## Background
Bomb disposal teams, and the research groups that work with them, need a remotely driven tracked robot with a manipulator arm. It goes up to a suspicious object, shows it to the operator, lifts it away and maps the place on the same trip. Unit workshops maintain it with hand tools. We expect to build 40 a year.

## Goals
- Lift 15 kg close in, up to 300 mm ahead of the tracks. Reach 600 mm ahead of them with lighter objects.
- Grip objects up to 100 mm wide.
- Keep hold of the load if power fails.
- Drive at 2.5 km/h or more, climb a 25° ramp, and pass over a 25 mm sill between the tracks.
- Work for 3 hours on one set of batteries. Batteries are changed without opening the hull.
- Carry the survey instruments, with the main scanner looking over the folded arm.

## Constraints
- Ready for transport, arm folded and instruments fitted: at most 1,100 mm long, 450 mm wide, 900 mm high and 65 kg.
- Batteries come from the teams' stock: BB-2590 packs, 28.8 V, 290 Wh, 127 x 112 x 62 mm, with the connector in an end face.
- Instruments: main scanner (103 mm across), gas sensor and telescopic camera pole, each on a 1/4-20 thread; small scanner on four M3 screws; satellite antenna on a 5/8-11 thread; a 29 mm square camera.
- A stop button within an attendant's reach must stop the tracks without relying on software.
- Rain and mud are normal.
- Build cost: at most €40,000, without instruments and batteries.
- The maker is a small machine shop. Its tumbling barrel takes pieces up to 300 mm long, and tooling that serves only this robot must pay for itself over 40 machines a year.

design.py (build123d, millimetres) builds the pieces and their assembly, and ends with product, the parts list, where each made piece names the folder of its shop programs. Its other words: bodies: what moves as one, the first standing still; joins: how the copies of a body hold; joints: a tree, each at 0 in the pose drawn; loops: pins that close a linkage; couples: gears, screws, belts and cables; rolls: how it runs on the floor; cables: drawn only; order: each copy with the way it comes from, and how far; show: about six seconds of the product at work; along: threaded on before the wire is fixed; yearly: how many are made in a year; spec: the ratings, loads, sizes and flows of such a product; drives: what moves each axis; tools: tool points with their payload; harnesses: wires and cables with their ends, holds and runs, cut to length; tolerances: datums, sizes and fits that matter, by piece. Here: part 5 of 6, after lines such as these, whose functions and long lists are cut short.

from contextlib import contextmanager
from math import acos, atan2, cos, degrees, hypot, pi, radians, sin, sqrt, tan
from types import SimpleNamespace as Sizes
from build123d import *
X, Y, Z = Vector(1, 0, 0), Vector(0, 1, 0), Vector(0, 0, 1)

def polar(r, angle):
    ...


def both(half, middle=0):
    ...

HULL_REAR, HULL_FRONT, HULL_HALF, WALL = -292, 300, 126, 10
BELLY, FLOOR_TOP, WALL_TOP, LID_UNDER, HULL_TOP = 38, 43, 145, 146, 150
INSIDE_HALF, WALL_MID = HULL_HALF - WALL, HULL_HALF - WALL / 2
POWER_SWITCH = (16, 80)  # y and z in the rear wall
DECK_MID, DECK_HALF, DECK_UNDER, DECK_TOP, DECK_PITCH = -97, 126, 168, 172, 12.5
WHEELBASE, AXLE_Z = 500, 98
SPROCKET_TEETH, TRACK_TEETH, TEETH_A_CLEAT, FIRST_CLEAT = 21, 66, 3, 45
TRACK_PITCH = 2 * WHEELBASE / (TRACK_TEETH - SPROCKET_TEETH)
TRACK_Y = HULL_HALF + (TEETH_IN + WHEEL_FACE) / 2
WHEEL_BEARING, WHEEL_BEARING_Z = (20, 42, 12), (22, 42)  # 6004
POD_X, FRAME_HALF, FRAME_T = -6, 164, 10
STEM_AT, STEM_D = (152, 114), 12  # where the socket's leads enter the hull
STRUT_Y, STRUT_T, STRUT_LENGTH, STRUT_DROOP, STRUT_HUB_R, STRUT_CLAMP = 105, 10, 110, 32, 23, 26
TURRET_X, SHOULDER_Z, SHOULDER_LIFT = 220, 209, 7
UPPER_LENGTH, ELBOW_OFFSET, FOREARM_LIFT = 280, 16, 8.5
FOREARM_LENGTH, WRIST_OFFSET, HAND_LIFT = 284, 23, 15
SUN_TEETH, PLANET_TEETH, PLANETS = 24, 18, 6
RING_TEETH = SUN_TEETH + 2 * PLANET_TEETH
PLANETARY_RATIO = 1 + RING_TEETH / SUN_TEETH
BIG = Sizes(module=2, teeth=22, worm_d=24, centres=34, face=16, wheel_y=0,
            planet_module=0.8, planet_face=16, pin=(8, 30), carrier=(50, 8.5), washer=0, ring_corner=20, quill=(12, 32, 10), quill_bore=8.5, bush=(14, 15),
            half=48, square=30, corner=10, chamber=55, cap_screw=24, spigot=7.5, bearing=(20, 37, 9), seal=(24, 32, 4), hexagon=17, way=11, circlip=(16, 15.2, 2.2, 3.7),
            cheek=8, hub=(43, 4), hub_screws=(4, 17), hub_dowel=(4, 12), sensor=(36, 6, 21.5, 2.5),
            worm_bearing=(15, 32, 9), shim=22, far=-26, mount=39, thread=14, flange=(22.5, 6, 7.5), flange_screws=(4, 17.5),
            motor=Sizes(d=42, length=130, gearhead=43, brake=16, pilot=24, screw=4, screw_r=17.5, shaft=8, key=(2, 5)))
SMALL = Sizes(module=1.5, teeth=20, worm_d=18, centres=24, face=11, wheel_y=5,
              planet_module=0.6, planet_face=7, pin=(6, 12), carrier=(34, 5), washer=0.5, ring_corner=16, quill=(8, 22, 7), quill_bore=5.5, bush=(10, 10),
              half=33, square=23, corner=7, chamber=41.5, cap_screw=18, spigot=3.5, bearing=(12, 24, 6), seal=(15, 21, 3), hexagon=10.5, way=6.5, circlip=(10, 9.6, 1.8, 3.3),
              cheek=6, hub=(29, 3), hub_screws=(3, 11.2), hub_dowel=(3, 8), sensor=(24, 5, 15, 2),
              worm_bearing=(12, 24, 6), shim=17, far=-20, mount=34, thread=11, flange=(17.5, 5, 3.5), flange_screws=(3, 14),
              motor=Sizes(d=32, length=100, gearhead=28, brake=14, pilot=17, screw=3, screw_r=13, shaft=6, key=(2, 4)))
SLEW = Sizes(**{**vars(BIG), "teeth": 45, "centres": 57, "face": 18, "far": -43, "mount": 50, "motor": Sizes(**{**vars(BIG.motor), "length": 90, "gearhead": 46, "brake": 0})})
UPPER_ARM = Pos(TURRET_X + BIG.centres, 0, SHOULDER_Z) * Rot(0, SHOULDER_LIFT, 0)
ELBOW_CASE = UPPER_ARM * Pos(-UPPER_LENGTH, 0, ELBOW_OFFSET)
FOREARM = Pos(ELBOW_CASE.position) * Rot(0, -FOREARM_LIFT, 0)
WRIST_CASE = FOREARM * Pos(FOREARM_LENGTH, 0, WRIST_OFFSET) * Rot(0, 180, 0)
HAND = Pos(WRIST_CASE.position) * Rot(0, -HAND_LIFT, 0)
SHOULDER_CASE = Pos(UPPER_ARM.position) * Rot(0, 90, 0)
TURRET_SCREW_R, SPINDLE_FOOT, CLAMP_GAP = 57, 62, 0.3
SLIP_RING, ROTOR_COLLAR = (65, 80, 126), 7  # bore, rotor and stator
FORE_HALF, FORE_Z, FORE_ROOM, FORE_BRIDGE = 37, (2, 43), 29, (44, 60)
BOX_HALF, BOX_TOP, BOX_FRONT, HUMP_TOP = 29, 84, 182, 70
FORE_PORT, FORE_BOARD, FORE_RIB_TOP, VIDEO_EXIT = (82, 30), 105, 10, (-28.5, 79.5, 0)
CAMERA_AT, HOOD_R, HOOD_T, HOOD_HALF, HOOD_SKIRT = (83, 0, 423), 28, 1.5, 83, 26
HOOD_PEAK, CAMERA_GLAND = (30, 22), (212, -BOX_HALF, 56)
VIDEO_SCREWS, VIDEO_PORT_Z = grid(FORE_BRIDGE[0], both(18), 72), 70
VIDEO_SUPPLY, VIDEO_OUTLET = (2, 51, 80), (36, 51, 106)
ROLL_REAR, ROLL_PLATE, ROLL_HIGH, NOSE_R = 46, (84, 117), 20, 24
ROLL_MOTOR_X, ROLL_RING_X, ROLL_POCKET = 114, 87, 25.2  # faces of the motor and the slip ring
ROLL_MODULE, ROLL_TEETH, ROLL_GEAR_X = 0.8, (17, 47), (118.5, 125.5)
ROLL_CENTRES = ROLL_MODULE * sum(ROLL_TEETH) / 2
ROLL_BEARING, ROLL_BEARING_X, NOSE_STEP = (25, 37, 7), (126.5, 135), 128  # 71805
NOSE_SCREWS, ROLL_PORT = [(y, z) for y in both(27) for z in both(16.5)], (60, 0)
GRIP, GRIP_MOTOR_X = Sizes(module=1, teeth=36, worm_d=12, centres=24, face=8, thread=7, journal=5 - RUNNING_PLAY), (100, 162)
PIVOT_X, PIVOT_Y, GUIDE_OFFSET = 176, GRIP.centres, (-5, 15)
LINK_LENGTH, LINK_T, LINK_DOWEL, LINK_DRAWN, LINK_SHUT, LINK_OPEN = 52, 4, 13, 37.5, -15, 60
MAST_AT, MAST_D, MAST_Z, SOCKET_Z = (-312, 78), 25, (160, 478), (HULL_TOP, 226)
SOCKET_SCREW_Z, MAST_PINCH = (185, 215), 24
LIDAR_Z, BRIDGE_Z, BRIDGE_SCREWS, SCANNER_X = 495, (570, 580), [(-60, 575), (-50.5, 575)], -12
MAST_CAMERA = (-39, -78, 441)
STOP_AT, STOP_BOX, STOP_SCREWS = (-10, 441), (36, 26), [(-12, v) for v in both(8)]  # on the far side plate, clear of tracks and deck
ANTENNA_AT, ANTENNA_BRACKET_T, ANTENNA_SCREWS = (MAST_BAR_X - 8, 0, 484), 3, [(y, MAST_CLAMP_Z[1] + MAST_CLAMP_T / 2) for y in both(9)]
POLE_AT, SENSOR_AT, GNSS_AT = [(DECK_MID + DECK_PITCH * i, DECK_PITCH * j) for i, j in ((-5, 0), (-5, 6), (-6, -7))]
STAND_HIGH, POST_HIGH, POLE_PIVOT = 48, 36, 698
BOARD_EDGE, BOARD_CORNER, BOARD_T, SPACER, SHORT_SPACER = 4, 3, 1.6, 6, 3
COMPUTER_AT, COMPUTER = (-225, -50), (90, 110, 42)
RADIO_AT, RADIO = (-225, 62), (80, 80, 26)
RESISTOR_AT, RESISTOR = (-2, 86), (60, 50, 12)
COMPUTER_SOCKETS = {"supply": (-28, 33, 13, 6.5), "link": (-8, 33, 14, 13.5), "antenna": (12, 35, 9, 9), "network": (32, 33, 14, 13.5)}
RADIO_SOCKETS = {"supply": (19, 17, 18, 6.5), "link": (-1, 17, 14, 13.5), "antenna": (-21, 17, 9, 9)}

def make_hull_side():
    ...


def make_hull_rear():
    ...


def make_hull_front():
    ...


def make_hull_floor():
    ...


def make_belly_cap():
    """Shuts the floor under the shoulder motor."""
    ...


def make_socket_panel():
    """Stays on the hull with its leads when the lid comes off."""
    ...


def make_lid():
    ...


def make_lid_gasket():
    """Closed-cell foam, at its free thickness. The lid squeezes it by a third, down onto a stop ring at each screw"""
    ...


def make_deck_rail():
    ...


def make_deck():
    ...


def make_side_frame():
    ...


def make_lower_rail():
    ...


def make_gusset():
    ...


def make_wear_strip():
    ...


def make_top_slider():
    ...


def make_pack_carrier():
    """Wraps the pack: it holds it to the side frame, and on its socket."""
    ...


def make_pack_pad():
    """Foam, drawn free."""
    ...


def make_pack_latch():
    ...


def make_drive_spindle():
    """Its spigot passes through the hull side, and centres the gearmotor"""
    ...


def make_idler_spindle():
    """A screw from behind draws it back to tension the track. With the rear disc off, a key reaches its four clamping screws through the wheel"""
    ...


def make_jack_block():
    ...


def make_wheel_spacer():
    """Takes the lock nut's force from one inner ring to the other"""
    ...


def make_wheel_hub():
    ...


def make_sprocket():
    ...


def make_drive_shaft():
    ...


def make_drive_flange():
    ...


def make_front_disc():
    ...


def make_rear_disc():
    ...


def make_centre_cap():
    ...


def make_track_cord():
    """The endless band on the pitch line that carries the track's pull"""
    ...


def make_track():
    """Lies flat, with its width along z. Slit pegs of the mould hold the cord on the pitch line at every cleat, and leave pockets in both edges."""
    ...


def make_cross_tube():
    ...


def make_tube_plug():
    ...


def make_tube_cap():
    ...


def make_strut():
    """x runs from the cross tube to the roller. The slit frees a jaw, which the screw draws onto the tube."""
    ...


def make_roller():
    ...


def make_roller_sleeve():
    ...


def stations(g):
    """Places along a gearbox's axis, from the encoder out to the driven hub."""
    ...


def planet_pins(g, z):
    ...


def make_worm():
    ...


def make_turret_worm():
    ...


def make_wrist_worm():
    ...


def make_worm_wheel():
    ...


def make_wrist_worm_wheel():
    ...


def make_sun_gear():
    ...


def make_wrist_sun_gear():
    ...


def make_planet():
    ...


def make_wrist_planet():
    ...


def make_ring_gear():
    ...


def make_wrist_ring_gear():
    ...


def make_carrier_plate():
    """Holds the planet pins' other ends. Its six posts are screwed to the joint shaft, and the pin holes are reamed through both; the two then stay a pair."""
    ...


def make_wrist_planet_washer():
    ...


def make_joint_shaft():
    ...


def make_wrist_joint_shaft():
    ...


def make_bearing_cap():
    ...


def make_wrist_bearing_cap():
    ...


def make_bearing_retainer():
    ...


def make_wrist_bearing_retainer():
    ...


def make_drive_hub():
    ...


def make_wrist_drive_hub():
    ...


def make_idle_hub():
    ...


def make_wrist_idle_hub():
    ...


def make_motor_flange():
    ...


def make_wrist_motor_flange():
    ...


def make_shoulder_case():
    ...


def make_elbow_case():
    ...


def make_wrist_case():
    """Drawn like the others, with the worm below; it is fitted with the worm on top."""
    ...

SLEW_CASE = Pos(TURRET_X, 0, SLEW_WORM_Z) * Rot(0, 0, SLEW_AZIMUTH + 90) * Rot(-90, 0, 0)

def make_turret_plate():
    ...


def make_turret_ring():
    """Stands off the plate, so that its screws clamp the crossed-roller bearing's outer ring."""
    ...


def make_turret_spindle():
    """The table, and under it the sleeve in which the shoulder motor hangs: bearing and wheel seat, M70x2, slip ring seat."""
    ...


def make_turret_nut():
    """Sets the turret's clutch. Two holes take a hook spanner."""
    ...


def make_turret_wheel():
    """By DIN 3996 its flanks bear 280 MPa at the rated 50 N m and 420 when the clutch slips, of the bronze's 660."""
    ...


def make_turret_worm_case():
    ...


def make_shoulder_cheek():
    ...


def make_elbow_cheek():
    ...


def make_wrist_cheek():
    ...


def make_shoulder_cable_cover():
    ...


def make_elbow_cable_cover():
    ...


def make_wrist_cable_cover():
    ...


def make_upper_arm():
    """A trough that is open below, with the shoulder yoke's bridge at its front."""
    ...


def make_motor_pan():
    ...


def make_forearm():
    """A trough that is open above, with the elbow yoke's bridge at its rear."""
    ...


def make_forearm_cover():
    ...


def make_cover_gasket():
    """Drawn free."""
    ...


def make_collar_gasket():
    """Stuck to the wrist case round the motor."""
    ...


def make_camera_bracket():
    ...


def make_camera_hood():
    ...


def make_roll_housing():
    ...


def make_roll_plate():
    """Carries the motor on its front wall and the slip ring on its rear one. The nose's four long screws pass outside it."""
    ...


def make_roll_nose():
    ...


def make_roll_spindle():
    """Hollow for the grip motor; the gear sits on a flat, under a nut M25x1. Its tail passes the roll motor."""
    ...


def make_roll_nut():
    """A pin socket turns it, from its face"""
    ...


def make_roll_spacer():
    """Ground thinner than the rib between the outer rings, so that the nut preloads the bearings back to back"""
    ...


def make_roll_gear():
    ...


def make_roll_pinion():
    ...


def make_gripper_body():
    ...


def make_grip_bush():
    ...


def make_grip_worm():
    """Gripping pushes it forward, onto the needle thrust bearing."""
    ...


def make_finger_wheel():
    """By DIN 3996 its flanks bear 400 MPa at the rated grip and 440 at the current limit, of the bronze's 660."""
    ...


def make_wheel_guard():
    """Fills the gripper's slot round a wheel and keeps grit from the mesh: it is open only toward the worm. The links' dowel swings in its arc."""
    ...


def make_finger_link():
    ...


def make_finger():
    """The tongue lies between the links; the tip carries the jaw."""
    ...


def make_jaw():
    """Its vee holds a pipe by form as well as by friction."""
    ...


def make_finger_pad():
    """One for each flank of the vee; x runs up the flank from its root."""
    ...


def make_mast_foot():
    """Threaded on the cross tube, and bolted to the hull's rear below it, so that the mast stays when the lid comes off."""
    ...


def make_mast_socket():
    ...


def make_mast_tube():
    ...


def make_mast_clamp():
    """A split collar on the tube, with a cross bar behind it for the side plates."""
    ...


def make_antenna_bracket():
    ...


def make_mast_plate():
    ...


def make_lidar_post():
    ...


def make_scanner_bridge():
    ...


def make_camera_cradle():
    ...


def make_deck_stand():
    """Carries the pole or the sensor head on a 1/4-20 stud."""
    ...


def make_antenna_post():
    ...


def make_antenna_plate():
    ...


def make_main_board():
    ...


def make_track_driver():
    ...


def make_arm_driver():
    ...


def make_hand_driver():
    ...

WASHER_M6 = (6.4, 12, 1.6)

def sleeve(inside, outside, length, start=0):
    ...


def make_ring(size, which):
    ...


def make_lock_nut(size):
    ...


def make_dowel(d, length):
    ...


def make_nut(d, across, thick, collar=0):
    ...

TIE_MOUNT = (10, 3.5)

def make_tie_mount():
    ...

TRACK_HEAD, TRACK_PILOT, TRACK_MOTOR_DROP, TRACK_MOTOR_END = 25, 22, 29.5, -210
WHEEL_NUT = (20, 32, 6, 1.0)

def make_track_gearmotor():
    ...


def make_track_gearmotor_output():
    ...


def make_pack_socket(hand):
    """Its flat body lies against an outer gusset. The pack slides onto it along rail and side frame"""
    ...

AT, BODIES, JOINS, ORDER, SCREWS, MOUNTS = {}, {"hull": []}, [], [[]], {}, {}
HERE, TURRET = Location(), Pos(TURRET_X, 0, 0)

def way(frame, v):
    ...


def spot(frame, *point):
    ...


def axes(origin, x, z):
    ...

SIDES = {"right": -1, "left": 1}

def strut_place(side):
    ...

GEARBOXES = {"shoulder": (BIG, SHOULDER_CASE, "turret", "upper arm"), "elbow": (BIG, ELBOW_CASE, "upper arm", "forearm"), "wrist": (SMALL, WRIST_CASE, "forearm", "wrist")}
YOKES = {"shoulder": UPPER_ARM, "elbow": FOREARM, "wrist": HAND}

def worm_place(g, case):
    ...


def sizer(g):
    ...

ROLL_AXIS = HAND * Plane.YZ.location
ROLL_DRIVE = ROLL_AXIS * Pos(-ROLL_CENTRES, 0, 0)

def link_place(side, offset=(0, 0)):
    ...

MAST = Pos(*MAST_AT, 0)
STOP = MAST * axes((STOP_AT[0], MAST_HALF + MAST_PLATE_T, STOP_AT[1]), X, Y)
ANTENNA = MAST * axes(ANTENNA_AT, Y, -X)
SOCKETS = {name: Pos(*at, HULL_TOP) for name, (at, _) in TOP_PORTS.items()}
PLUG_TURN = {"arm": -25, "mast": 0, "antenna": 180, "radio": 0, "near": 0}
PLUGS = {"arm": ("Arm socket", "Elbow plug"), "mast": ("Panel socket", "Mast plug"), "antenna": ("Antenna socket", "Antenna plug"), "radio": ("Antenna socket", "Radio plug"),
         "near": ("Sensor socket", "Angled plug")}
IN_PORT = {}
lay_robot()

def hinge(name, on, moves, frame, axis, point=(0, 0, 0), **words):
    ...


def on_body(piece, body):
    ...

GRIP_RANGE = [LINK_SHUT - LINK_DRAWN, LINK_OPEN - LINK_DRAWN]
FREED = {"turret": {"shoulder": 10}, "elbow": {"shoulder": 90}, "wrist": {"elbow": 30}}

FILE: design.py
JOINTS = [
    hinge("turret", "hull", "turret", SLEW_CASE, -Y, after=FREED["turret"]),
    hinge("shoulder", "turret", "upper arm", UPPER_ARM, Y, range=[0, 180]),
    hinge("elbow", "upper arm", "forearm", FOREARM, -Y, range=[0, 180], after=FREED["elbow"]),
    hinge("wrist", "forearm", "wrist", HAND, -Y, range=list(both(90, FOREARM_LIFT - HAND_LIFT)), after=FREED["wrist"]),
    hinge("wrist roll", "wrist", "hand", ROLL_AXIS, Z, (0, 0, ROLL_BEARING_X[1])),
    hinge("turret worm", "hull", "turret worm", worm_place(SLEW, SLEW_CASE), Z),
    hinge("roll pinion", "wrist", "roll pinion", ROLL_DRIVE, Z, (0, 0, ROLL_PLATE[0])),
    hinge("grip worm", "hand", "grip worm", ROLL_AXIS, Z, (0, 0, PIVOT_X)),
    hinge("grip", "hand", "left crank", link_place(1), Z, range=GRIP_RANGE),
    hinge("right crank", "hand", "right crank", link_place(-1), -Z),
]
COUPLES = [
    {"follows": "turret worm", "drive": "turret", "ratio": -SLEW.teeth, "between": ["Turret worm-1", "Turret wheel-1"]},
    {"follows": "roll pinion", "drive": "wrist roll", "ratio": -ROLL_TEETH[1] / ROLL_TEETH[0], "between": ["Roll pinion-1", "Roll gear-1"]},
    {"follows": "grip worm", "drive": "grip", "ratio": -GRIP.teeth, "between": ["Grip worm-1", on_body("Finger wheel", "left crank")]},
    {"follows": "right crank", "drive": "grip worm", "ratio": -1 / GRIP.teeth, "between": [on_body("Finger wheel", "right crank"), "Grip worm-1"]},
]
LOOPS = []
# Joint torque = gearmotor torque x teeth x 0.4 for the worm, and at shoulder, elbow and wrist x 3.5 x 0.9 for the planetary stage.
# Peaks are the drivers' current limits. Brakes on the motors hold shoulder, elbow, wrist and roll; the turret's clutch slips at 110 N m.
# The grip's torque is that of both fingers, 150 to 190 N at each pad.
DRIVES = [
    {"joint": "turret", "by": ["Turret gearmotor-1", "Turret gearmotor output-1"], "rated": 50, "peak": 80, "speed": 16.5},
    {"joint": "wrist roll", "by": ["Roll gearmotor-1", "Roll gearmotor output-1"], "rated": 6, "peak": 9, "speed": 60, "brake": True},
    {"joint": "grip", "by": ["Grip gearmotor-1", "Grip gearmotor output-1"], "rated": 16, "peak": 20, "speed": 16},
]
for joint, sense, rated, peak, speed in (("shoulder", 1, 160, 180, 14.7), ("elbow", -1, 110, 135, 16.5), ("wrist", -1, 39, 60, 18)):
    (g, case, body, moved), sun, spins = GEARBOXES[joint], f"{joint} sun", f"{joint} worm"
    its = lambda piece, on: on_body(sizer(g)(piece), on)
    JOINTS += [hinge(sun, body, sun, case, Y), hinge(spins, body, spins, worm_place(g, case), Z)]
    for k, pin in enumerate(planet_pins(g, stations(g).planets), 1):
        JOINTS.append(hinge(name := f"{joint} planet {k}", moved, name, YOKES[joint] * axes((0, 0, 0), X, Y), Z, pin))
        COUPLES.append({"follows": name, "drive": joint, "ratio": -sense * RING_TEETH / PLANET_TEETH, "between": [its("Planet", name), its("Ring gear", body)], "planet": True})
    COUPLES += [{"follows": sun, "drive": joint, "ratio": sense * PLANETARY_RATIO, "between": [its("Sun gear", sun), its("Planet", f"{joint} planet 1")], "planet": True},
                {"follows": spins, "drive": sun, "ratio": g.teeth, "between": [its("Worm", spins), its("Worm wheel", sun)]}]
    DRIVES.append({"joint": joint, "by": [f"{joint.capitalize()} gearmotor-1", f"{joint.capitalize()} gearmotor output-1"], "rated": rated, "peak": peak, "speed": speed, "brake": True})

for k, (name, side) in enumerate(SIDES.items(), 1):
    JOINTS += [
        hinge(f"{name} track", "hull", f"{name} sprocket", HERE, Y, (WHEELBASE / 2, side * TRACK_Y, AXLE_Z)),
        hinge(f"{name} idler", "hull", f"{name} idler", HERE, Y, (-WHEELBASE / 2, side * TRACK_Y, AXLE_Z)),
        hinge(f"{name} strut", "hull", f"{name} strut", strut_place(side), Z, range=[-30, 124 if side < 0 else 104], holds_by=[f"Strut-{k}", "Cross tube-1"]),
        hinge(f"{name} roller", f"{name} strut", f"{name} roller", strut_place(side), Z, (STRUT_LENGTH, 0, 0)),
        hinge(f"{name} guide", "hand", f"{name} guide", link_place(side, GUIDE_OFFSET), Z * side),
        hinge(f"{name} finger", f"{name} crank", f"{name} finger", link_place(side), Z * side, (LINK_LENGTH, 0, 0)),
    ]
    LOOPS.append({"between": [f"{name} finger", f"{name} guide"], "at": spot(link_place(side, GUIDE_OFFSET), LINK_LENGTH, 0, 0), "axis": way(HAND, Z)})
    COUPLES.append({"follows": f"{name} idler", "drive": f"{name} track", "between": [on_body("Sprocket", f"{name} idler"), on_body("Sprocket", f"{name} sprocket")], "belt": f"Track-{k}"})
    DRIVES.append({"joint": f"{name} track", "by": [f"Track gearmotor-{k}", f"Track gearmotor output-{k}"], "rated": 13.6, "peak": 36, "speed": 630, "brake": True})

SHOW = [
    {"move": {"roll": SPROCKET_TEETH * TRACK_PITCH, "left track": 360, "right track": 360, "shoulder": 75, "elbow": 70, "grip": GRIP_RANGE[1]}, "seconds": 1.5},
    {"move": {"shoulder": 136, "elbow": 115, "wrist": -25}, "seconds": 1.5},
    {"move": {"grip": -35}, "seconds": 0.7},
    {"move": {"shoulder": 95, "elbow": 110, "wrist": 10, "wrist roll": 90}, "seconds": 1.5},
    {"move": {"turret": -70, "wrist roll": 180, "wrist": -35}, "seconds": 1.5},
]

# Lanyards from the mast socket to the struts
LANYARD_WAYS = {"right": [[(-311, 20, 178), (0, -1, -0.7)], [(-306, -45, 158), (0, -1, -0.1)], [(-316, -98, 154), (-1, -0.8, -0.2)]],
                "left": [[(-330, 58, 186), (-0.5, 0.4, -1)], [(-342, 86, 152), (-0.2, 0.7, -1)]]}
LANYARDS = [{"d": 4, "finish": "black rubber",
             "through": [["hull", spot(MAST, 4, -20.5, SOCKET_SCREW_Z[1] + 6), (-0.3, -0.6, -1)], *(["hull", *point] for point in LANYARD_WAYS[name]),
                         *([f"{name} strut", spot(strut_place(side), x, y, 0), way(strut_place(side), (1, -0.15, 0))] for x, y in ((38, 24), (88, 16)))]}
            for name, side in SIDES.items()]


# ---------------------------------------------------------------- wiring
# Rails
#   VBAT  28.8 V (24 to 33), 40 A, 72 A for seconds: four packs, each through a 15 A fuse and an ideal diode on the main board (J1 to J4)
#   VM    VBAT behind the 80 A relays K1 and K2; a 25 A fuse each for the right track (J5), the left track (J15) and the arm (J6).
#         The controller lets the tracks pass their rated current only while the arm rests. Above 34.6 V the chopper (J16) takes up to 250 W of braking.
#   VBRAKE 28.8 V, 1 A: the right track's supply, fused on the track driver and looped through the relays K4 and K5 (J7), for both track brakes
#   VON   28.8 V, 5 A: VBAT behind the power switch (J14); it feeds the controller, AUX and the 12 V converters
#   AUX   28.8 V, 1 A: VON, for the video unit and the arm camera (J8)
#   +12VA 3 A: computer, 2.1 A (J10).  +12VB 3 A: mast, 1.75 A (J11), and deck sensor (J12), each fused.  +12VC 3 A: radio, 0.85 A (J9), and the fused stop circuit, 0.4 A (J13)
#   +5V 1 A and +3V3: made on each board, for its controller and encoders
# Loads
#   track motors, 10 A, peak 26 A         track driver J3, J4, 32 A bridges     Right and Left drive
#   their brakes and encoders             track driver J5, J6                   Track bus, Right and Left drive
#   turret motor, 2.3 A, peak 3 A         arm driver J3, 32 A bridge            Turret motor
#   shoulder motor, 7.1 A, peak 8 A       arm driver J4, 32 A bridge            Turret ring, Shoulder motor
#   elbow motor, 5.5 A, peak 6.8 A        arm driver J5, 32 A bridge            Turret ring, Arm
#   their brakes, 0.3 A each              arm driver J10                        Turret ring, then Shoulder motor and Arm
#   turret, shoulder, elbow encoders      arm driver J6, J7, J8                 Turret ring, Arm
#   hand driver, 3.8 A; video unit        arm driver J9                         Turret ring, Arm
#   wrist motor, 2 A, peak 3.2 A; brake   hand driver J2, 3.6 A bridge          Wrist motor
#   roll, grip, 0.8 A, peak 1.2 and 1 A   hand driver J3, J4, 3.6 A bridges     Hand, Grip motor
#   roll brake, 0.1 A                     hand driver J3                        Hand
#   wrist and roll encoders               hand driver J5, J6                    Hand
#   braking resistor, 7.4 A               main board J16                        Brake resistor
#   stop button, a contact to each relay  main board J13                        Mast outlet, Mast cable, Stop lead
#   lidars and mast camera                Ethernet: hub, computer, radio        Mast cable, Mast outlet, Radio link
#   radio antenna, 50 ohm                 the radio's SMA socket                Radio outlet, Radio lead
# Either contact of the stop button drops a motor relay and a brake relay. The track brakes close and the track bridges sleep, even while the motors feed VM downhill;
# VM then falls, and the brakes of shoulder, elbow, wrist and roll close.

HARNESSES = []


def harness(name, after, ends, runs, wires=(), holds=None, cables=()):
    words = {"after": after, "ends": ends, "holds": holds, "runs": runs, "wires": list(wires), "cables": list(cables)}
    HARNESSES.append({"name": name, **{k: v for k, v in words.items() if v}})


def header(piece, ref):
    return {"board": f"{piece}-1", "ref": ref, "keyed": "by its label and the length of its lead"}


def end(on, frame, point, out, by="lead", row=None, **words):
    return {"on": on, "by": by, "at": spot(frame, *point), "out": way(frame, out), **({"row": way(frame, row)} if row else {}), **words}


def tied(on, frame, point, along):
    return {"tie": on, "at": spot(frame, *point), "along": way(frame, along)}


def mounted(name, bundle):
    mount, place = MOUNTS[name]
    return tied(mount, place, (0, 0, TIE_MOUNT[1] + bundle / 2), X)


def gripped(piece, k=1):
    return {"by": f"{piece}-{k}", **breakout(AT[piece][k - 1], (0, 0, -3), Z)}


def breakout(frame, point, along):
    return {"at": spot(frame, *point), "along": way(frame, along)}


def past(frame, *points):
    return [spot(frame, *p) for p in points]


def strand(a, b, *wires):
    """Wires on rising pins of two ends, from the pins named on; each is (net, size and colour, amps)."""
    pin = lambda name, k: f"{name.split('.')[0]}.{int(name.split('.')[1]) + k}"
    return [[net, pin(a, k), pin(b, k), size, amps] for k, (net, size, amps) in enumerate(wires)]


def cable(kind, d, a, b, *wires):
    return {"kind": kind, "d": d, "from": a, "to": b, "cores": [[net, str(k), str(k), colour, amps] for k, (net, colour, amps) in enumerate(wires, 1)]}


def screened(a, b, *wires):
    """A twisted pair and its screen, on rising pins like a strand."""
    cores = [[net, *(pin.split(".")[1] for pin in pins), colour, amps] for net, *pins, colour, amps in strand(a, b, *wires)]
    return {"kind": "1x2x0.08 screened twisted-pair robot cable", "d": 1.6, "from": a.split(".")[0], "to": b.split(".")[0], "cores": cores}


def ready_made(kind, d, a, b, amps):
    return {"kind": kind, "d": d, "from": a, "to": b, "amps": amps}


def supply(net, size, amps):
    return (net, f"{size} red", amps), ("GND", f"{size} black", amps)


def motor(k, size, amps):
    return (f"M{k}A", f"{size} brown", amps), (f"M{k}B", f"{size} blue", amps)


def brake(k, size):
    return ("VBRAKE", f"{size} orange", 0.3), (f"BRAKE{k}", f"{size} grey", 0.3)


def angle(k):
    return *supply("+5V", "AWG28 PTFE", 0.03), (f"ANGLE{k}", "AWG28 PTFE white", 0.01)


def screened_angle(k):
    return ("+5V", "red", 0.03), SCREEN, (f"ANGLE{k}", "white", 0.01)


def under_port(name):
    return end(IN_PORT[name], SOCKETS[name], (0, 0, -10), -Z, pitch=1.5)


def plug(name, outlet, out, pins):
    return end(IN_PORT[name], SOCKETS[name] * Rot(0, 0, PLUG_TURN[name]), outlet, out, pins, drawn=f"{PLUGS[name][1]}-1")


def box_socket(piece, name, by):
    at, size, sockets = (COMPUTER_AT, COMPUTER, COMPUTER_SOCKETS) if piece == "Computer" else (RADIO_AT, RADIO, RADIO_SOCKETS)
    return end(f"{piece}-1", Pos(*at, FLOOR_TOP), (size[0] / 2, *sockets[name][:2]), X, by, Y)


def loose(*cores):
    return [(net, f"AWG28 PTFE {colour}", amps) for net, colour, amps in cores]


CAN = ("CANH", "yellow", 0.05), ("CANL", "green", 0.05)
VIDEO = ("VIDEO_P", "orange", 0.02), ("VIDEO_N", "violet", 0.02)
AUX, SCREEN = (("AUX", "red", 0.3), ("GND", "black", 0.3)), ("GND", "screen", 0.03)
STOP_LOOPS = ("V_STOP", "pink", 0.2), ("RUN1", "yellow", 0.2), ("V_STOP", "violet", 0.2), ("RUN2", "turquoise", 0.2)
MAIN, OPEN_HULL, BEFORE_LID = "Main board", "Radio-1", "Lid gasket-1"

# In the hull
for k, (socket, x, side) in enumerate((("Mirrored pack socket-1", -1, -1), ("Pack socket-1", 1, -1), ("Mirrored pack socket-2", 1, 1), ("Pack socket-2", -1, 1)), 1):
    from_front = [175, *past(HERE, (136, side * 96, 112), (100, side * 108, 104)), "wall", 80, *past(HERE, (-48, side * 102, 98))]
    from_rear = [110, *past(HERE, (-146, side * 94, 114), (-102, side * 92, 104))]
    harness(f"Pack {k}", OPEN_HULL, {"pack": end(socket, HERE, (POD_X + x * STEM_AT[0], side * (INSIDE_HALF - 7), STEM_AT[1]), -Y * side, row=Z), "main": header(MAIN, f"J{k}")},
            [["pack", *(from_front if x > 0 else from_rear), "main"]], strand("pack.1", "main.1", *supply(f"PACK{k}", "AWG16 silicone", 10)[::-1]), {"wall": mounted(("wall", side), 5.8)} if x > 0 else None)
harness("Track bus", OPEN_HULL, {"main": header(MAIN, "J7"), "driver": header("Track driver", "J2")},
        [{"via": ["main", 60, *past(HERE, (-33, -49, 80)), "driver"], "cover": "twisted"}], strand("main.1", "driver.1", *loose(*CAN), ("BRAKE_FEED", "AWG26 PTFE red", 0.6), ("VBRAKE", "AWG26 PTFE orange", 0.6)))
harness("Brake resistor", OPEN_HULL, {"resistor": end("Brake resistor-1", Pos(*RESISTOR_AT, FLOOR_TOP), (-20, 0, RESISTOR[2]), Z, row=Y), "main": header(MAIN, "J16")},
        [["resistor", 85, *past(HERE, (-28, 76, 80), (-44, 50, 84)), "main"]], strand("resistor.1", "main.1", ("VM", "AWG16 silicone red", 7.4), ("DUMP", "AWG16 silicone white", 7.4)))
for k, ((name, side), outlet, inlet) in enumerate(zip(SIDES.items(), ("J5", "J15"), ("J1", "J7")), 1):
    harness(f"{name.capitalize()} supply", OPEN_HULL, {"main": header(MAIN, outlet), "driver": header("Track driver", inlet)},
            [["main", 120, *past(HERE, (-56, side * 19, 102), (-38, side * 20, 122), (-20, side * 21, 102)), "driver"]], strand("main.1", "driver.1", *supply(f"VM{k}", "AWG12 silicone", 15)[::-1]))
    tail = (WHEELBASE / 2 + TRACK_MOTOR_END, side * (INSIDE_HALF - TRACK_HEAD), AXLE_Z - TRACK_MOTOR_DROP)
    harness(f"{name.capitalize()} drive", OPEN_HULL,
            {"motor": end(f"Track gearmotor-{k}", HERE, tail, -X, row=Y), "power": {**header("Track driver", f"J{2 + k}"), "mm2": 2.2}, "signals": header("Track driver", f"J{4 + k}")},
            [["motor", 58, *past(HERE, (20, side * 87, 78)), "fork"], ["fork", 58, "power"], ["fork", 45, "signals"]],
            strand("motor.1", "power.1", *motor(k, "AWG14 silicone", 15))
            + strand("motor.3", "signals.1", *brake(k, "AWG26 PTFE"), *supply("+5V", "AWG26 PTFE", 0.05), (f"ENC{k}A", "AWG26 PTFE white", 0.01), (f"ENC{k}B", "AWG26 PTFE green", 0.01)),
            {"fork": breakout(HERE, (18, side * 62, 96), Y)})
harness("Turret motor", "@arm", {"motor": end("Turret gearmotor-1", worm_place(SLEW, SLEW_CASE), (0, 0, SLEW.mount + SLEW.flange[1] + SLEW.motor.length), Z, row=X), "driver": header("Arm driver", "J3")},
        [["motor", 115, *past(HERE, (62, -84, 120), (48, -62, 114), (58, -42, 90)), "driver"]], strand("motor.1", "driver.1", *motor(1, "AWG20 silicone", 2.3)))
harness("Turret ring", "@arm",
        {"ring": end("Turret slip ring-1", HERE, (TURRET_X - SLIP_RING[2] / 2, 0, 80), -X, row=Z, pitch=1), "shoulder": header("Arm driver", "J4"), "elbow": header("Arm driver", "J5"),
         **{f"angle{k}": header("Arm driver", f"J{5 + k}") for k in (1, 2, 3)}, "hand": header("Arm driver", "J9"), "brakes": header("Arm driver", "J10")},
        [{"via": ["ring", 57, "fork"], "cover": "braid"}, ["fork", 60, "shoulder"], ["fork", 65, "elbow"], ["fork", 50, "brakes"], ["fork", 40, *past(HERE, (86, 4, 90)), "fan"],
         ["fan", 50, "angle1"], ["fan", 45, "angle2"], ["fan", 45, "angle3"], ["fan", 42, "hand"]],
        strand("ring.1", "shoulder.1", *motor(2, "AWG18 PTFE", 7.1)) + strand("ring.3", "elbow.1", *motor(3, "AWG20 PTFE", 5.5))
        + strand("ring.5", "hand.1", *supply("VM_HAND", "AWG22 PTFE", 3.8)) + strand("ring.10", "hand.6", *loose(*AUX)) + strand("ring.24", "brakes.1", *brake(2, "AWG28 PTFE"), *brake(3, "AWG28 PTFE")),
        {"fork": breakout(HERE, (104, 0, 88), X), "fan": breakout(HERE, (80, 22, 88), Y)},
        [screened("ring.7", "hand.3", *CAN, SCREEN), screened("ring.12", "hand.8", *VIDEO, SCREEN), *(screened(f"ring.{12 + 3 * k}", f"angle{k}.1", *screened_angle(k)) for k in (1, 2, 3))])
harness("Computer", OPEN_HULL, {"main": header(MAIN, "J10"), "computer": box_socket("Computer", "supply", "JST XH 4")},
        [{"via": ["main", 60, *past(HERE, (-148, -64, 72), (-152, -78, 76)), "computer"], "cover": "twisted"}], strand("main.1", "computer.1", *supply("+12VA", "AWG22 PTFE", 2.1), *loose(*CAN)))
harness("Radio", OPEN_HULL, {"main": header(MAIN, "J9"), "radio": box_socket("Radio", "supply", "JST XH 6")},
        [{"via": ["main", 60, *past(HERE, (-154, 80, 78), (-166, 81, 68)), "radio"], "cover": "twisted"}],
        strand("main.1", "radio.1", *supply("+12VC", "AWG22 PTFE", 0.85), ("RADIO_TX", "AWG28 PTFE white", 0.01), ("RADIO_RX", "AWG28 PTFE grey", 0.01), *loose(*VIDEO)))
harness("Radio link", OPEN_HULL, {piece.lower(): box_socket(piece, "link", "RJ45") for piece in ("Computer", "Radio")},
        [["computer", 180, *past(HERE, (-134, -50, 80), (-128, -22, 84), (-128, 35, 84), (-138, 58, 72)), "radio"]],
        cables=[ready_made("Cat6 patch cable", 3.8, "computer", "radio", 0.1)])
harness("Power switch", OPEN_HULL, {"switch": end("Power switch-1", HERE, (HULL_REAR + 24, *POWER_SWITCH), X, "solder", Z, pitch=6), "main": header(MAIN, "J14")},
        [{"via": ["switch", 130, *past(HERE, (-215, 14, 82), (-166, 14, 84)), "main"], "cover": "twisted"}],
        strand("switch.1", "main.1", ("VKEY", "AWG20 PTFE red", 3.4), ("VON", "AWG20 PTFE orange", 3.4)))
ARM_PAIRS = [screened("socket.3", "signals.1", *CAN, SCREEN), screened("socket.8", "signals.6", *VIDEO, SCREEN)]
harness("Arm outlet", "@socket panel", {"socket": under_port("arm"), "power": header(MAIN, "J6"), "signals": header(MAIN, "J8")},
        [{"via": ["socket", 150, *past(HERE, (-250, -96, 102), (-205, -100, 118)), "fork"], "cover": "braid"}, ["fork", 150, *past(HERE, (-80, -46, 110)), "power"], ["fork", 75, "signals"]],
        strand("socket.1", "power.1", *supply("VM_ARM", "AWG12 silicone", 19.3)[::-1]) + strand("socket.6", "signals.4", *loose(*AUX)), {"fork": breakout(HERE, (-168, -72, 112), X)}, ARM_PAIRS)
harness("Arm inlet", "Arm gland-1", {"socket": under_port("far"), "power": header("Arm driver", "J1"), "signals": header("Arm driver", "J2")},
        [{"via": ["socket", 130, *past(HERE, (132, 92, 112), (100, 88, 108), (82, 64, 110)), "fork"], "cover": "braid"}, ["fork", 53, "power"], ["fork", 65, "signals"]],
        strand("socket.1", "power.1", *supply("VM_ARM>VM", "AWG12 silicone", 19.3)[::-1]) + strand("socket.6", "signals.4", *loose(*AUX)),
        {"fork": breakout(HERE, (88, 40, 114), (X - Y).normalized())}, ARM_PAIRS)
harness("Sensor outlet", BEFORE_LID, {"socket": under_port("near"), "main": header(MAIN, "J12")},
        [{"via": ["socket", 220, *past(HERE, (96, -102, 126), (60, -100, 132), (0, -84, 122), (-40, -72, 96)), "main"], "cover": "twisted"}],
        strand("socket.1", "main.1", *supply("V_SENSOR", "AWG24 PTFE", 0.1), ("SENSOR", "AWG24 PTFE white", 0.01)))
harness("Mast outlet", "@socket panel", {"socket": under_port("mast"), "main": header(MAIN, "J11"), "stop": header(MAIN, "J13"), "network": box_socket("Computer", "network", "RJ45")},
        [["socket", 90, *past(HERE, (-255, 40, 100)), "fork"], ["fork", 105, *past(HERE, (-170, 30, 110)), "main"], ["fork", 115, *past(HERE, (-155, 26, 100)), "stop"],
         ["fork", 210, *past(HERE, (-150, 45, 112), (-112, 22, 104), (-122, -14, 84)), "network"]],
        strand("socket.1", "main.1", *supply("V_MAST", "AWG20 PTFE", 1.75)) + strand("socket.7", "stop.1", *((net, f"AWG24 PTFE {colour}", amps) for net, colour, amps in STOP_LOOPS)),
        {"fork": breakout(HERE, (-215, 40, 92), X)}, [ready_made("Cat6 patch cable", 3.8, "socket", "network", 0.1)])
harness("Radio outlet", "@socket panel", {"socket": under_port("radio"), "radio": box_socket("Radio", "antenna", "SMA")},
        [["socket", 105, *past(HERE, (-240, 80, 92)), "top", 110, *past(HERE, (-168, 54, 82), (-144, 43, 78)), "radio"]],
        holds={"top": mounted("radio", 2.6)}, cables=[ready_made("coax RG316", 2.5, "socket", "radio", 0.1)])
harness("Antenna inlet", "@socket panel", {"socket": under_port("antenna"), "computer": box_socket("Computer", "antenna", "SMA")},
        [["socket", 140, *past(HERE, (-262, -18, 105), (-240, -40, 92)), "top", 95, *past(HERE, (-160, -44, 106), (-142, -42, 92)), "computer"]],
        holds={"top": mounted("computer", 2)}, cables=[ready_made("coax RG178", 1.8, "socket", "computer", 0.05)])

# In the arm: the wires cross each joint along its axis, through the hollow shaft
MOTOR_TAIL = BIG.mount + BIG.flange[1] + BIG.motor.length
harness("Shoulder motor", "Turret slip ring-1",
        {"ring": end("Turret slip ring rotor-1", TURRET, (0, 36, SPINDLE_FOOT), -Z, row=X), "motor": end("Shoulder gearmotor-1", TURRET, (BIG.motor.d / 2 - 0.5, 0, SHOULDER_Z - MOTOR_TAIL + BIG.motor.brake + 4), X, "solder", Y, pitch=2.5)},
        [["ring", 80, *past(TURRET, (12, 36, 50), (36, 16, 52)), "motor"]], strand("ring.1", "motor.1", *motor(2, "AWG18 PTFE", 7.1), *brake(2, "AWG28 PTFE")))
harness("Arm", "@shoulder far cheek",
        {"ring": end("Turret slip ring rotor-1", TURRET, (-36, 0, SPINDLE_FOOT), -Z, "solder", Y, pitch=1.4),
         "shoulder": end("Encoder-1", SHOULDER_CASE, (-11, stations(BIG).end, -11), -Y, "JST SH 3", Z, exit=way(SHOULDER_CASE, X)),
         "elbow": end("Encoder-2", ELBOW_CASE, (-4, stations(BIG).end, 15), -Y, "JST SH 3", Z, exit=way(ELBOW_CASE, X)),
         "motor": end("Elbow gearmotor-1", ELBOW_CASE, (MOTOR_TAIL, -8, -BIG.centres), X, row=Y), "driver": {**header("Hand driver", "J1"), "fitted_in_place": True},
         "video": end("Video unit-1", FOREARM, VIDEO_SUPPLY, -X, "push-pull 2", fitted_in_place=True), "signal": end("Video unit-1", FOREARM, VIDEO_OUTLET, -X, "M8 3", fitted_in_place=True)},
        [["ring", 80, *past(TURRET, (-27, -16, 48), (-6, -25, 58)), "low", 61, "high"],
         ["high", 88, *past(SHOULDER_CASE, (28, -30, -28), (8, -31, -17)), "shoulder"],
         ["high", 185, *past(SHOULDER_CASE, (28, -31, -24), (7, -36, -9), (0, -24, 0), (0, 20, 0)), "shoulder hub"],
         ["shoulder hub", 60, *past(UPPER_ARM, (-13, 81, 0)), "shoulder cheek", 75, *past(UPPER_ARM, (-84, 66, 0)), "upper grommet", 42, "upper port"],
         ["upper port", 65, *past(UPPER_ARM, (-94, -12, 10), (-89, -10, -8)), "motor"],
         ["upper port", 105, *past(UPPER_ARM, (-118, -22, 13)), "upper wall", 58, "way"],
         ["way", 65, *past(ELBOW_CASE, (22, -33, -9), (12, -33, 8)), "elbow"],
         ["way", 149, *past(ELBOW_CASE, (8, -36, -7), (0, -24, 0), (0, 20, 0)), "hub"],
         ["hub", 55, *past(FOREARM, (12, 81, 4)), "elbow cheek", 75, *past(FOREARM, (72, 65, 26)), "fore grommet", 75, *past(FOREARM, (78, 16, 42), (74, 8, 50)), "driver"],
         ["hub", 33, "exit"], {"via": ["exit", 11, "boot"], "cover": "shrink"},
         {"via": ["boot", 168, *past(HERE, (-75, 70, 258), (-105, 54, 276), (-118, 49, 302), (-98, 50, 324)), "video"], "cover": "conduit 4"},
         {"via": ["boot", 212, *past(FOREARM, (-62, 79, 12), (-92, 70, 48), (-88, 62, 88), (-50, 54, 103)), "signal"], "cover": "conduit 2"}],
        strand("ring.1", "motor.1", *motor(3, "AWG20 PTFE", 5.5)) + strand("ring.3", "driver.1", *supply("VM_HAND>VM", "AWG22 PTFE", 3.8)) + strand("ring.8", "video.1", *loose(*AUX))
        + strand("ring.19", "motor.3", *brake(3, "AWG28 PTFE")),
        {**{name: {**tied("Shoulder gearmotor-1", TURRET, (0, -23.9, z), Z), "after": "@shoulder gearmotor"} for name, z in (("low", 80), ("high", 140))},
         "shoulder cheek": mounted("shoulder", 5), "upper port": mounted("upper port", 5), "upper wall": mounted("upper wall", 4.6), "elbow cheek": mounted("elbow", 3),
         "shoulder hub": gripped("Shoulder grommet"), "upper grommet": gripped("Upper arm grommet"), "way": gripped("Grommet"), "hub": gripped("Shaft grommet"),
         "fore grommet": gripped("Forearm grommet"), "exit": {**gripped("Video grommet"), "after": "Video grommet-1"},
         "boot": {**breakout(FOREARM * Pos(VIDEO_EXIT), (-8, 0, 0), X), "body": "forearm"}},
        [screened("ring.5", "driver.3", *CAN, SCREEN), screened("ring.10", "signal.1", *VIDEO, SCREEN), screened("ring.13", "shoulder.1", *screened_angle(2)), screened("ring.16", "elbow.1", *screened_angle(3))])
harness("Wrist motor", "Hand driver-1",
        {"motor": end("Wrist gearmotor-1", worm_place(SMALL, WRIST_CASE), (0, 0, SMALL.mount + SMALL.flange[1] + SMALL.motor.length), Z, row=Y), "driver": header("Hand driver", "J2")},
        [["motor", 70, "driver"]], strand("motor.1", "driver.1", *motor(1, "AWG22 PTFE", 2)[::-1], ("VBRAKE", "AWG22 PTFE orange", 0.2), ("BRAKE1", "AWG22 PTFE grey", 0.2)))
harness("Hand", "@wrist far cheek",
        {**{name: {**header("Hand driver", ref), "fitted_in_place": True} for name, ref in (("roll", "J3"), ("grip", "J4"), ("angle1", "J5"), ("angle2", "J6"))},
         "encoder": end("Wrist encoder-1", WRIST_CASE, (4, stations(SMALL).end, 10), -Y, "JST SH 3", X), "motor": end("Roll gearmotor-1", HAND, (52, 11.5 - ROLL_CENTRES, 0), Y, row=Z),
         "ring": end("Roll slip ring-1", HAND, (ROLL_PLATE[0] - 16, 0, 0), -X, row=Z)},
        [["roll", 115, *past(FOREARM, (124, -6, 38), (146, -21, 32)), "fan"], ["grip", 105, *past(FOREARM, (132, -6, 36), (148, -21, 30)), "fan"], ["angle1", 65, "fan"], ["angle2", 70, "fan"],
         ["fan", 57, "way"], ["way", 46, *past(WRIST_CASE, (10, -25, 5)), "encoder"],
         ["way", 156, *past(WRIST_CASE, (8, -24, -1), (0, -14, 0), (0, 15, 0), (0, 50, 0)), *past(HAND, (9, 58, 0)), "cheek", 57, *past(HAND, (52, 50, 0)), "port"],
         ["port", 37, "motor"], ["port", 28, "ring"]],
        strand("roll.1", "motor.1", *motor(2, "AWG26 PTFE", 0.8)[::-1], ("VBRAKE", "AWG28 PTFE orange", 0.1), ("BRAKE2", "AWG28 PTFE grey", 0.1))
        + strand("grip.1", "ring.1", *motor(3, "AWG26 PTFE", 0.8)[::-1])
        + strand("angle1.1", "encoder.1", *angle(1)) + strand("angle2.1", "ring.3", *angle(2)),
        {"fan": mounted("forearm", 3.6), "way": gripped("Grommet", 2), "cheek": mounted("wrist", 3.1), "port": {**breakout(HAND, (ROLL_PORT[0] - 2, 20, 0), Y), "body": "wrist"}})
harness("Grip motor", "@roll drive",
        {"ring": end("Roll slip ring rotor-1", HAND, (ROLL_RING_X + 4, 0, 0), X, row=Y, pitch=3), "motor": end("Grip gearmotor-1", HAND, (GRIP_MOTOR_X[0], 0, 0), -X, "solder", Y, pitch=3)},
        [["ring", 73, *past(HAND, *((ROLL_RING_X + 7 + 0.5 * k, *polar(7, 90 * k)) for k in range(7))), "motor"]], strand("ring.1", "motor.1", *motor(3, "AWG26 PTFE", 0.8)))
CAMERA = ("+12V", "red", 0.4), ("GND", "black", 0.4), ("PICTURE", "white", 0.02), ("ZOOM", "grey", 0.01)
GLAND = FOREARM * axes(CAMERA_GLAND, -X, -Y)
harness("Camera inlet", "Video unit-1", {"gland": end("Camera gland-1", GLAND, (0, 0, -4), -Z, row=Y), "video": end("Video unit-1", FOREARM, (FORE_BRIDGE[0], 0, VIDEO_PORT_Z), X, "JST SH 4", Y)},
        [{"via": ["gland", 115, *past(FOREARM, (204, -19, 59), (150, -17, 68)), "roof", 68, "video"], "cover": "twisted"}],
        strand("gland.1", "video.1", *((net, f"AWG28 PTFE {colour}", amps) for net, colour, amps in CAMERA)),
        {"roof": {"by": "tape", "on": "Forearm cover-1", **breakout(FOREARM, (110, -8, BOX_TOP - 7.2), X)}})

# Outside
ETHERNET = ("TX_P", "orange", 0.02), ("TX_N", "white", 0.02), ("RX_P", "green", 0.02), ("RX_N", "grey", 0.02)


def sensor_cable(d, sensor, amps):
    return cable("3x2x0.14 twisted-pair cable", d, sensor, "hub", ("V_MAST", "red", amps), ("GND", "black", amps), *ETHERNET)


# Its cores run on through the gland, as the Arm inlet
harness("Arm cable", None, {"rear": plug("arm", (26, 0, 62), X, "M23 10"), "front": end("Arm gland-1", AT["Arm gland"][0], (26, 0, 21), X)},
        [["rear", 240, *past(HERE, (-205, -122, 206), (-136, -124, 196)), "deck", 184, *past(HERE, (90, -114, 165)), "near", 200, *past(HERE, (262, -82, 158)), "nose", 99, "far", 80, "front"]],
        holds={name: mounted(name, 10.2) for name in ("deck", "near", "nose", "far")},
        cables=[cable("4x2x0.25 hybrid cable, screened twisted pairs", 10, "rear", "front", ("GND", "black 4 mm2", 19.3), ("VM_ARM", "red 4 mm2", 19.3), *CAN, SCREEN, *AUX, *VIDEO, SCREEN)])
harness("Antenna lead", None, {"antenna": end("GNSS antenna-1", Pos(*GNSS_AT, DECK_TOP + POST_HIGH + 5), (-58, 0, 22), -X), "plug": plug("antenna", (26, 0, 21), X, "TNC")},
        [{"via": ["antenna", 170, *past(HERE, (-270, -82, 230), (-306, -66, 205), (-304, -34, 178)), "plug"], "cover": "grey sleeve"}], cables=[ready_made("coax RG316", 3, "antenna", "plug", 0.05)])
harness("Sensor lead", None, {"plug": plug("near", (26, 0, 21), X, "M12 3"), "sensor": end("Sensor base-1", Pos(*SENSOR_AT, DECK_TOP + STAND_HIGH), (19, 0, 8), X)},
        [["plug", 90, *past(HERE, (144, -74, 166), (126, -56, 158)), "lid", 108, *past(HERE, (36, -66, DECK_TOP + 3.5)), "deck", 145, *past(HERE, (-70, -40, 176)), "middle", 130, *past(HERE, (-92, 66, 196)), "sensor"]],
        holds={"lid": mounted("lid", 4.6), "deck": tied("Deck-1", HERE, (3, -68.7, DECK_TOP + 2.4), X), "middle": tied("Deck-1", HERE, (-90.7, 12.5, DECK_TOP + 2.4), Y)},
        cables=[cable("3x0.25 cable", 4.4, "plug", "sensor", ("V_SENSOR", "red", 0.1), ("GND", "black", 0.1), ("SENSOR", "white", 0.01))])
harness("Radio lead", None, {"plug": plug("radio", (0, 0, 46), Z, "TNC"), "jack": end("Antenna jack-1", ANTENNA, (12, 0, -ANTENNA_BRACKET_T - 5), X)},
        [["plug", 255, *past(MAST, (68, 12, 255), (52, 14, 288), (18, 20, 298), (3, 23, 326)), "low", 71, "high", 95, *past(MAST, (-18, 32, 455), (-28, 30, 478)), "jack"]],
        holds={name: tied("Mast tube-1", MAST, (0, MAST_D / 2 + 1.4, z), Z) for name, z in (("low", 350), ("high", 420))}, cables=[ready_made("coax RG316", 2.5, "plug", "jack", 0.1)])
harness("Mast cable", None, {"plug": plug("mast", (0, 0, 78), Z, "M23 12"), "hub": end("Sensor hub-1", MAST, (-59, 28, 497), -Z)},
        [["plug", 175, *past(MAST, (22, -34, 284), (-4, -27, 322)), "tube"],
         {"via": ["tube", 240, *past(MAST, (38, -26, 396), (20, -28, 436), (-25, -12, 444), (-55, 22, 462)), "hub"], "cover": "grey sleeve"}],
        holds={"tube": tied("Mast tube-1", MAST, (2, -17.2, 354), (X + 1.5 * Z).normalized())},
        cables=[cable("5x2x0.25 hybrid cable", 8, "plug", "hub", ("V_MAST", "red 0.5 mm2", 1.75), ("GND", "black 0.5 mm2", 1.75), *ETHERNET, *STOP_LOOPS)])
harness("Stop lead", None, {"button": end("Stop box-1", STOP, (-STOP_BOX[0] / 2, 0, 10), -X), "hub": end("Sensor hub-1", MAST, (-68, 44, 530), -X)},
        [["button", 148, *past(MAST, (-78, 64, STOP_AT[1] + 22), (-92, 54, 512)), "hub"]], cables=[cable("4x0.25 cable", 4.6, "button", "hub", *STOP_LOOPS)])
harness("Lidar lead", None, {"lidar": end("Lidar base-1", MAST, (-51.5, 0, LIDAR_Z + 9), -X), "hub": end("Sensor hub-1", MAST, (-68, 28, 550), -X)},
        [["lidar", 110, *past(MAST, (-82, 6, 506), (-95, 20, 532)), "hub"]], cables=[sensor_cable(5, "lidar", 0.7)])
harness("Scanner lead", None, {"scanner": end("Scanner-1", MAST, (SCANNER_X - 22, 14, BRIDGE_Z[1] + 10), -X), "hub": end("Sensor hub-1", MAST, (-59, 44, 497), -Z)},
        [["scanner", 198, *past(MAST, (-68, 14, 586), (-75, 14, 550), (-75, 16, 490), (-68, 30, 471)), "hub"]], cables=[sensor_cable(4.2, "scanner", 0.7)])
harness("Mast camera lead", None, {"camera": end("Mast camera-1", MAST * Pos(MAST_CAMERA), (-21, 0, 4), -X), "hub": end("Sensor hub-1", MAST, (-61, 20, 530), -Y)},
        [["camera", 325, *past(MAST, (-100, -76, 440), (-122, -66, 412), (-92, -52, 394), (-70, -40, 430), (-68, -28, 500)), "hub"]], cables=[sensor_cable(6, "camera", 0.25)])
harness("Arm camera lead", None, {"camera": end("Arm camera-1", Pos(CAMERA_AT), (-68, 0, -6), -X), "gland": end("Camera gland-1", GLAND, (16, 0, 10), X)},
        [["camera", 165, *past(HERE, (-8, -12, 408), (2, -40, 384)), *past(FOREARM, (62, -42, 84)), "rear", 52, "front", 48, "gland"]],
        holds={name: mounted(f"camera {name}", 4.6) for name in ("rear", "front")},
        cables=[cable("4x0.14 cable", 4.4, "camera", "gland", *CAMERA)])


def copies(name, piece):
    return [place * piece for place in AT[name]]


if __name__ == "__main__":
    assembly = Compound(children=[
        *copies("Hull floor", make_hull_floor()),  # Hull floor
        *copies("Hull rear", make_hull_rear()),  # Hull rear
        *copies("Hull front", make_hull_front()),  # Hull front
        *copies("Hull side", make_hull_side()),  # Hull side
        *copies("Belly cap", make_belly_cap()),  # Belly cap
        *copies("Cross tube", make_cross_tube()),  # Cross tube
        *copies("Mast foot", make_mast_foot()),  # Mast foot
        *copies("Tube plug", make_tube_plug()),  # Tube plug
        *copies("Strut", make_strut()),  # Strut
        *copies("Roller sleeve", make_roller_sleeve()),  # Roller sleeve

        *copies("Roller", make_roller()),  # Roller
        *copies("Tube cap", make_tube_cap()),  # Tube cap
        *copies("Drive spindle", make_drive_spindle()),  # Drive spindle
        *copies("Idler spindle", make_idler_spindle()),  # Idler spindle
        *copies("Jack block", make_jack_block()),  # Jack block
        *copies("Side frame", make_side_frame()),  # Side frame
        *copies("Lower rail", make_lower_rail()),  # Lower rail
        *copies("Gusset", make_gusset()),  # Gusset
        *copies("Wear strip", make_wear_strip()),  # Wear strip
        *copies("Top slider", make_top_slider()),  # Top slider
        *copies("Wheel hub", make_wheel_hub()),  # Wheel hub
        *copies("Wheel spacer", make_wheel_spacer()),  # Wheel spacer
        *copies("Sprocket", make_sprocket()),  # Sprocket
        *copies("Drive shaft", make_drive_shaft()),  # Drive shaft
        *copies("Drive flange", make_drive_flange()),  # Drive flange
        *copies("Track", make_track()),  # Track
        *copies("Front disc", make_front_disc()),  # Front disc
        *copies("Rear disc", make_rear_disc()),  # Rear disc
        *copies("Centre cap", make_centre_cap()),  # Centre cap
        *copies("Main board", make_main_board()),  # Main board
        *copies("Track driver", make_track_driver()),  # Track driver
        *copies("Arm driver", make_arm_driver()),  # Arm driver
        *copies("Shoulder case", make_shoulder_case()),  # Shoulder case
        *copies("Joint shaft", make_joint_shaft()),  # Joint shaft
        *copies("Planet", make_planet()),  # Planet
        *copies("Sun gear", make_sun_gear()),  # Sun gear
        *copies("Carrier plate", make_carrier_plate()),  # Carrier plate
        *copies("Ring gear", make_ring_gear()),  # Ring gear
        *copies("Worm wheel", make_worm_wheel()),  # Worm wheel
        *copies("Bearing cap", make_bearing_cap()),  # Bearing cap
        *copies("Bearing retainer", make_bearing_retainer()),  # Bearing retainer
        *copies("Worm", make_worm()),  # Worm
        *copies("Motor flange", make_motor_flange()),  # Motor flange
        *copies("Turret spindle", make_turret_spindle()),  # Turret spindle
        *copies("Turret ring", make_turret_ring()),  # Turret ring
        *copies("Turret plate", make_turret_plate()),  # Turret plate
        *copies("Turret wheel", make_turret_wheel()),  # Turret wheel
        *copies("Turret nut", make_turret_nut()),  # Turret nut
        *copies("Turret worm case", make_turret_worm_case()),  # Turret worm case
        *copies("Turret worm", make_turret_worm()),  # Turret worm
        *copies("Upper arm", make_upper_arm()),  # Upper arm
        *copies("Elbow case", make_elbow_case()),  # Elbow case
        *copies("Forearm", make_forearm()),  # Forearm
        *copies("Wrist case", make_wrist_case()),  # Wrist case
        *copies("Wrist joint shaft", make_wrist_joint_shaft()),  # Wrist joint shaft
        *copies("Wrist planet", make_wrist_planet()),  # Wrist planet
        *copies("Wrist sun gear", make_wrist_sun_gear()),  # Wrist sun gear
        *copies("Wrist planet washer", make_wrist_planet_washer()),  # Wrist planet washer
        *copies("Wrist ring gear", make_wrist_ring_gear()),  # Wrist ring gear
        *copies("Wrist worm wheel", make_wrist_worm_wheel()),  # Wrist worm wheel
        *copies("Wrist bearing cap", make_wrist_bearing_cap()),  # Wrist bearing cap
        *copies("Wrist bearing retainer", make_wrist_bearing_retainer()),  # Wrist bearing retainer
        *copies("Wrist worm", make_wrist_worm()),  # Wrist worm
        *copies("Wrist motor flange", make_wrist_motor_flange()),  # Wrist motor flange
        *copies("Hand driver", make_hand_driver()),  # Hand driver
        *copies("Elbow cheek", make_elbow_cheek()),  # Elbow cheek
        *copies("Drive hub", make_drive_hub()),  # Drive hub
        *copies("Roll nose", make_roll_nose()),  # Roll nose
        *copies("Roll spacer", make_roll_spacer()),  # Roll spacer
        *copies("Roll spindle", make_roll_spindle()),  # Roll spindle
        *copies("Roll gear", make_roll_gear()),  # Roll gear
        *copies("Roll nut", make_roll_nut()),  # Roll nut
        *copies("Roll plate", make_roll_plate()),  # Roll plate
        *copies("Roll pinion", make_roll_pinion()),  # Roll pinion
        *copies("Roll housing", make_roll_housing()),  # Roll housing
        *copies("Gripper body", make_gripper_body()),  # Gripper body
        *copies("Grip bush", make_grip_bush()),  # Grip bush
        *copies("Grip worm", make_grip_worm()),  # Grip worm
        *copies("Finger link", make_finger_link()),  # Finger link
        *copies("Finger wheel", make_finger_wheel()),  # Finger wheel
        *copies("Wheel guard", make_wheel_guard()),  # Wheel guard
        *copies("Finger", make_finger()),  # Finger
        *copies("Jaw", make_jaw()),  # Jaw
        *copies("Finger pad", make_finger_pad()),  # Finger pad
        *copies("Wrist cheek", make_wrist_cheek()),  # Wrist cheek
        *copies("Wrist drive hub", make_wrist_drive_hub()),  # Wrist drive hub
        *copies("Shoulder cheek", make_shoulder_cheek()),  # Shoulder cheek
        *copies("Motor pan", make_motor_pan()),  # Motor pan
        *copies("Idle hub", make_idle_hub()),  # Idle hub
        *copies("Shoulder cable cover", make_shoulder_cable_cover()),  # Shoulder cable cover
        *copies("Elbow cable cover", make_elbow_cable_cover()),  # Elbow cable cover
        *copies("Wrist idle hub", make_wrist_idle_hub()),  # Wrist idle hub
        *copies("Wrist cable cover", make_wrist_cable_cover()),  # Wrist cable cover
        *copies("Forearm cover", make_forearm_cover()),  # Forearm cover
        *copies("Cover gasket", make_cover_gasket()),  # Cover gasket
        *copies("Collar gasket", make_collar_gasket()),  # Collar gasket
        *copies("Camera bracket", make_camera_bracket()),  # Camera bracket
        *copies("Camera hood", make_camera_hood()),  # Camera hood
        *copies("Lid gasket", make_lid_gasket()),  # Lid gasket
        *copies("Lid", make_lid()),  # Lid
        *copies("Socket panel", make_socket_panel()),  # Socket panel
        *copies("Deck rail", make_deck_rail()),  # Deck rail
        *copies("Deck", make_deck()),  # Deck
        *copies("Deck stand", make_deck_stand()),  # Deck stand
        *copies("Antenna post", make_antenna_post()),  # Antenna post
        *copies("Antenna plate", make_antenna_plate()),  # Antenna plate
        *copies("Mast socket", make_mast_socket()),  # Mast socket
        *copies("Mast tube", make_mast_tube()),  # Mast tube
        *copies("Mast clamp", make_mast_clamp()),  # Mast clamp
        *copies("Antenna bracket", make_antenna_bracket()),  # Antenna bracket
        *copies("Lidar post", make_lidar_post()),  # Lidar post
        *copies("Mast plate", make_mast_plate()),  # Mast plate
        *copies("Scanner bridge", make_scanner_bridge()),  # Scanner bridge
        *copies("Camera cradle", make_camera_cradle()),  # Camera cradle
        *copies("Pack carrier", make_pack_carrier()),  # Pack carrier
        *copies("Pack pad", make_pack_pad()),  # Pack pad
        *copies("Pack latch", make_pack_latch()),  # Pack latch
        *copies("Dowel 4x16", make_dowel(4, 16)),  # Dowel 4x16
        *copies("Tie mount", make_tie_mount()),  # Tie mount
        *copies("Nut M6", make_nut(6, 10, 5.2, 7)),  # Nut M6
        *copies("Track gearmotor", make_track_gearmotor()),  # Track gearmotor
        *copies("Track gearmotor output", make_track_gearmotor_output()),  # Track gearmotor output
        *copies("Pack socket", make_pack_socket(1)),  # Pack socket
        *copies("Mirrored pack socket", make_pack_socket(-1)),  # Mirrored pack socket
        *copies("Nut M12", make_nut(12, 18, 6)),  # Nut M12
        *copies("Washer M6", sleeve(*WASHER_M6)),  # Washer M6
        *copies("Wheel bearing inner ring", make_ring(WHEEL_BEARING, "inner")),  # Wheel bearing inner ring
        *copies("Wheel bearing outer ring", make_ring(WHEEL_BEARING, "outer")),  # Wheel bearing outer ring
        *copies("Wheel seal", sleeve(25, WHEEL_BEARING[1], 7)),  # Wheel seal
        *copies("Lock nut M20", make_lock_nut(WHEEL_NUT)),  # Lock nut M20
        *copies("Dowel 4x12", make_dowel(4, 12)),  # Dowel 4x12
        *copies("Track cord", make_track_cord()),  # Track cord
        *copies("Nut M5", make_nut(5, 8, 4.7)),  # Nut M5
        *copies("Spacer", sleeve(3.2, 6, SPACER)),  # Spacer
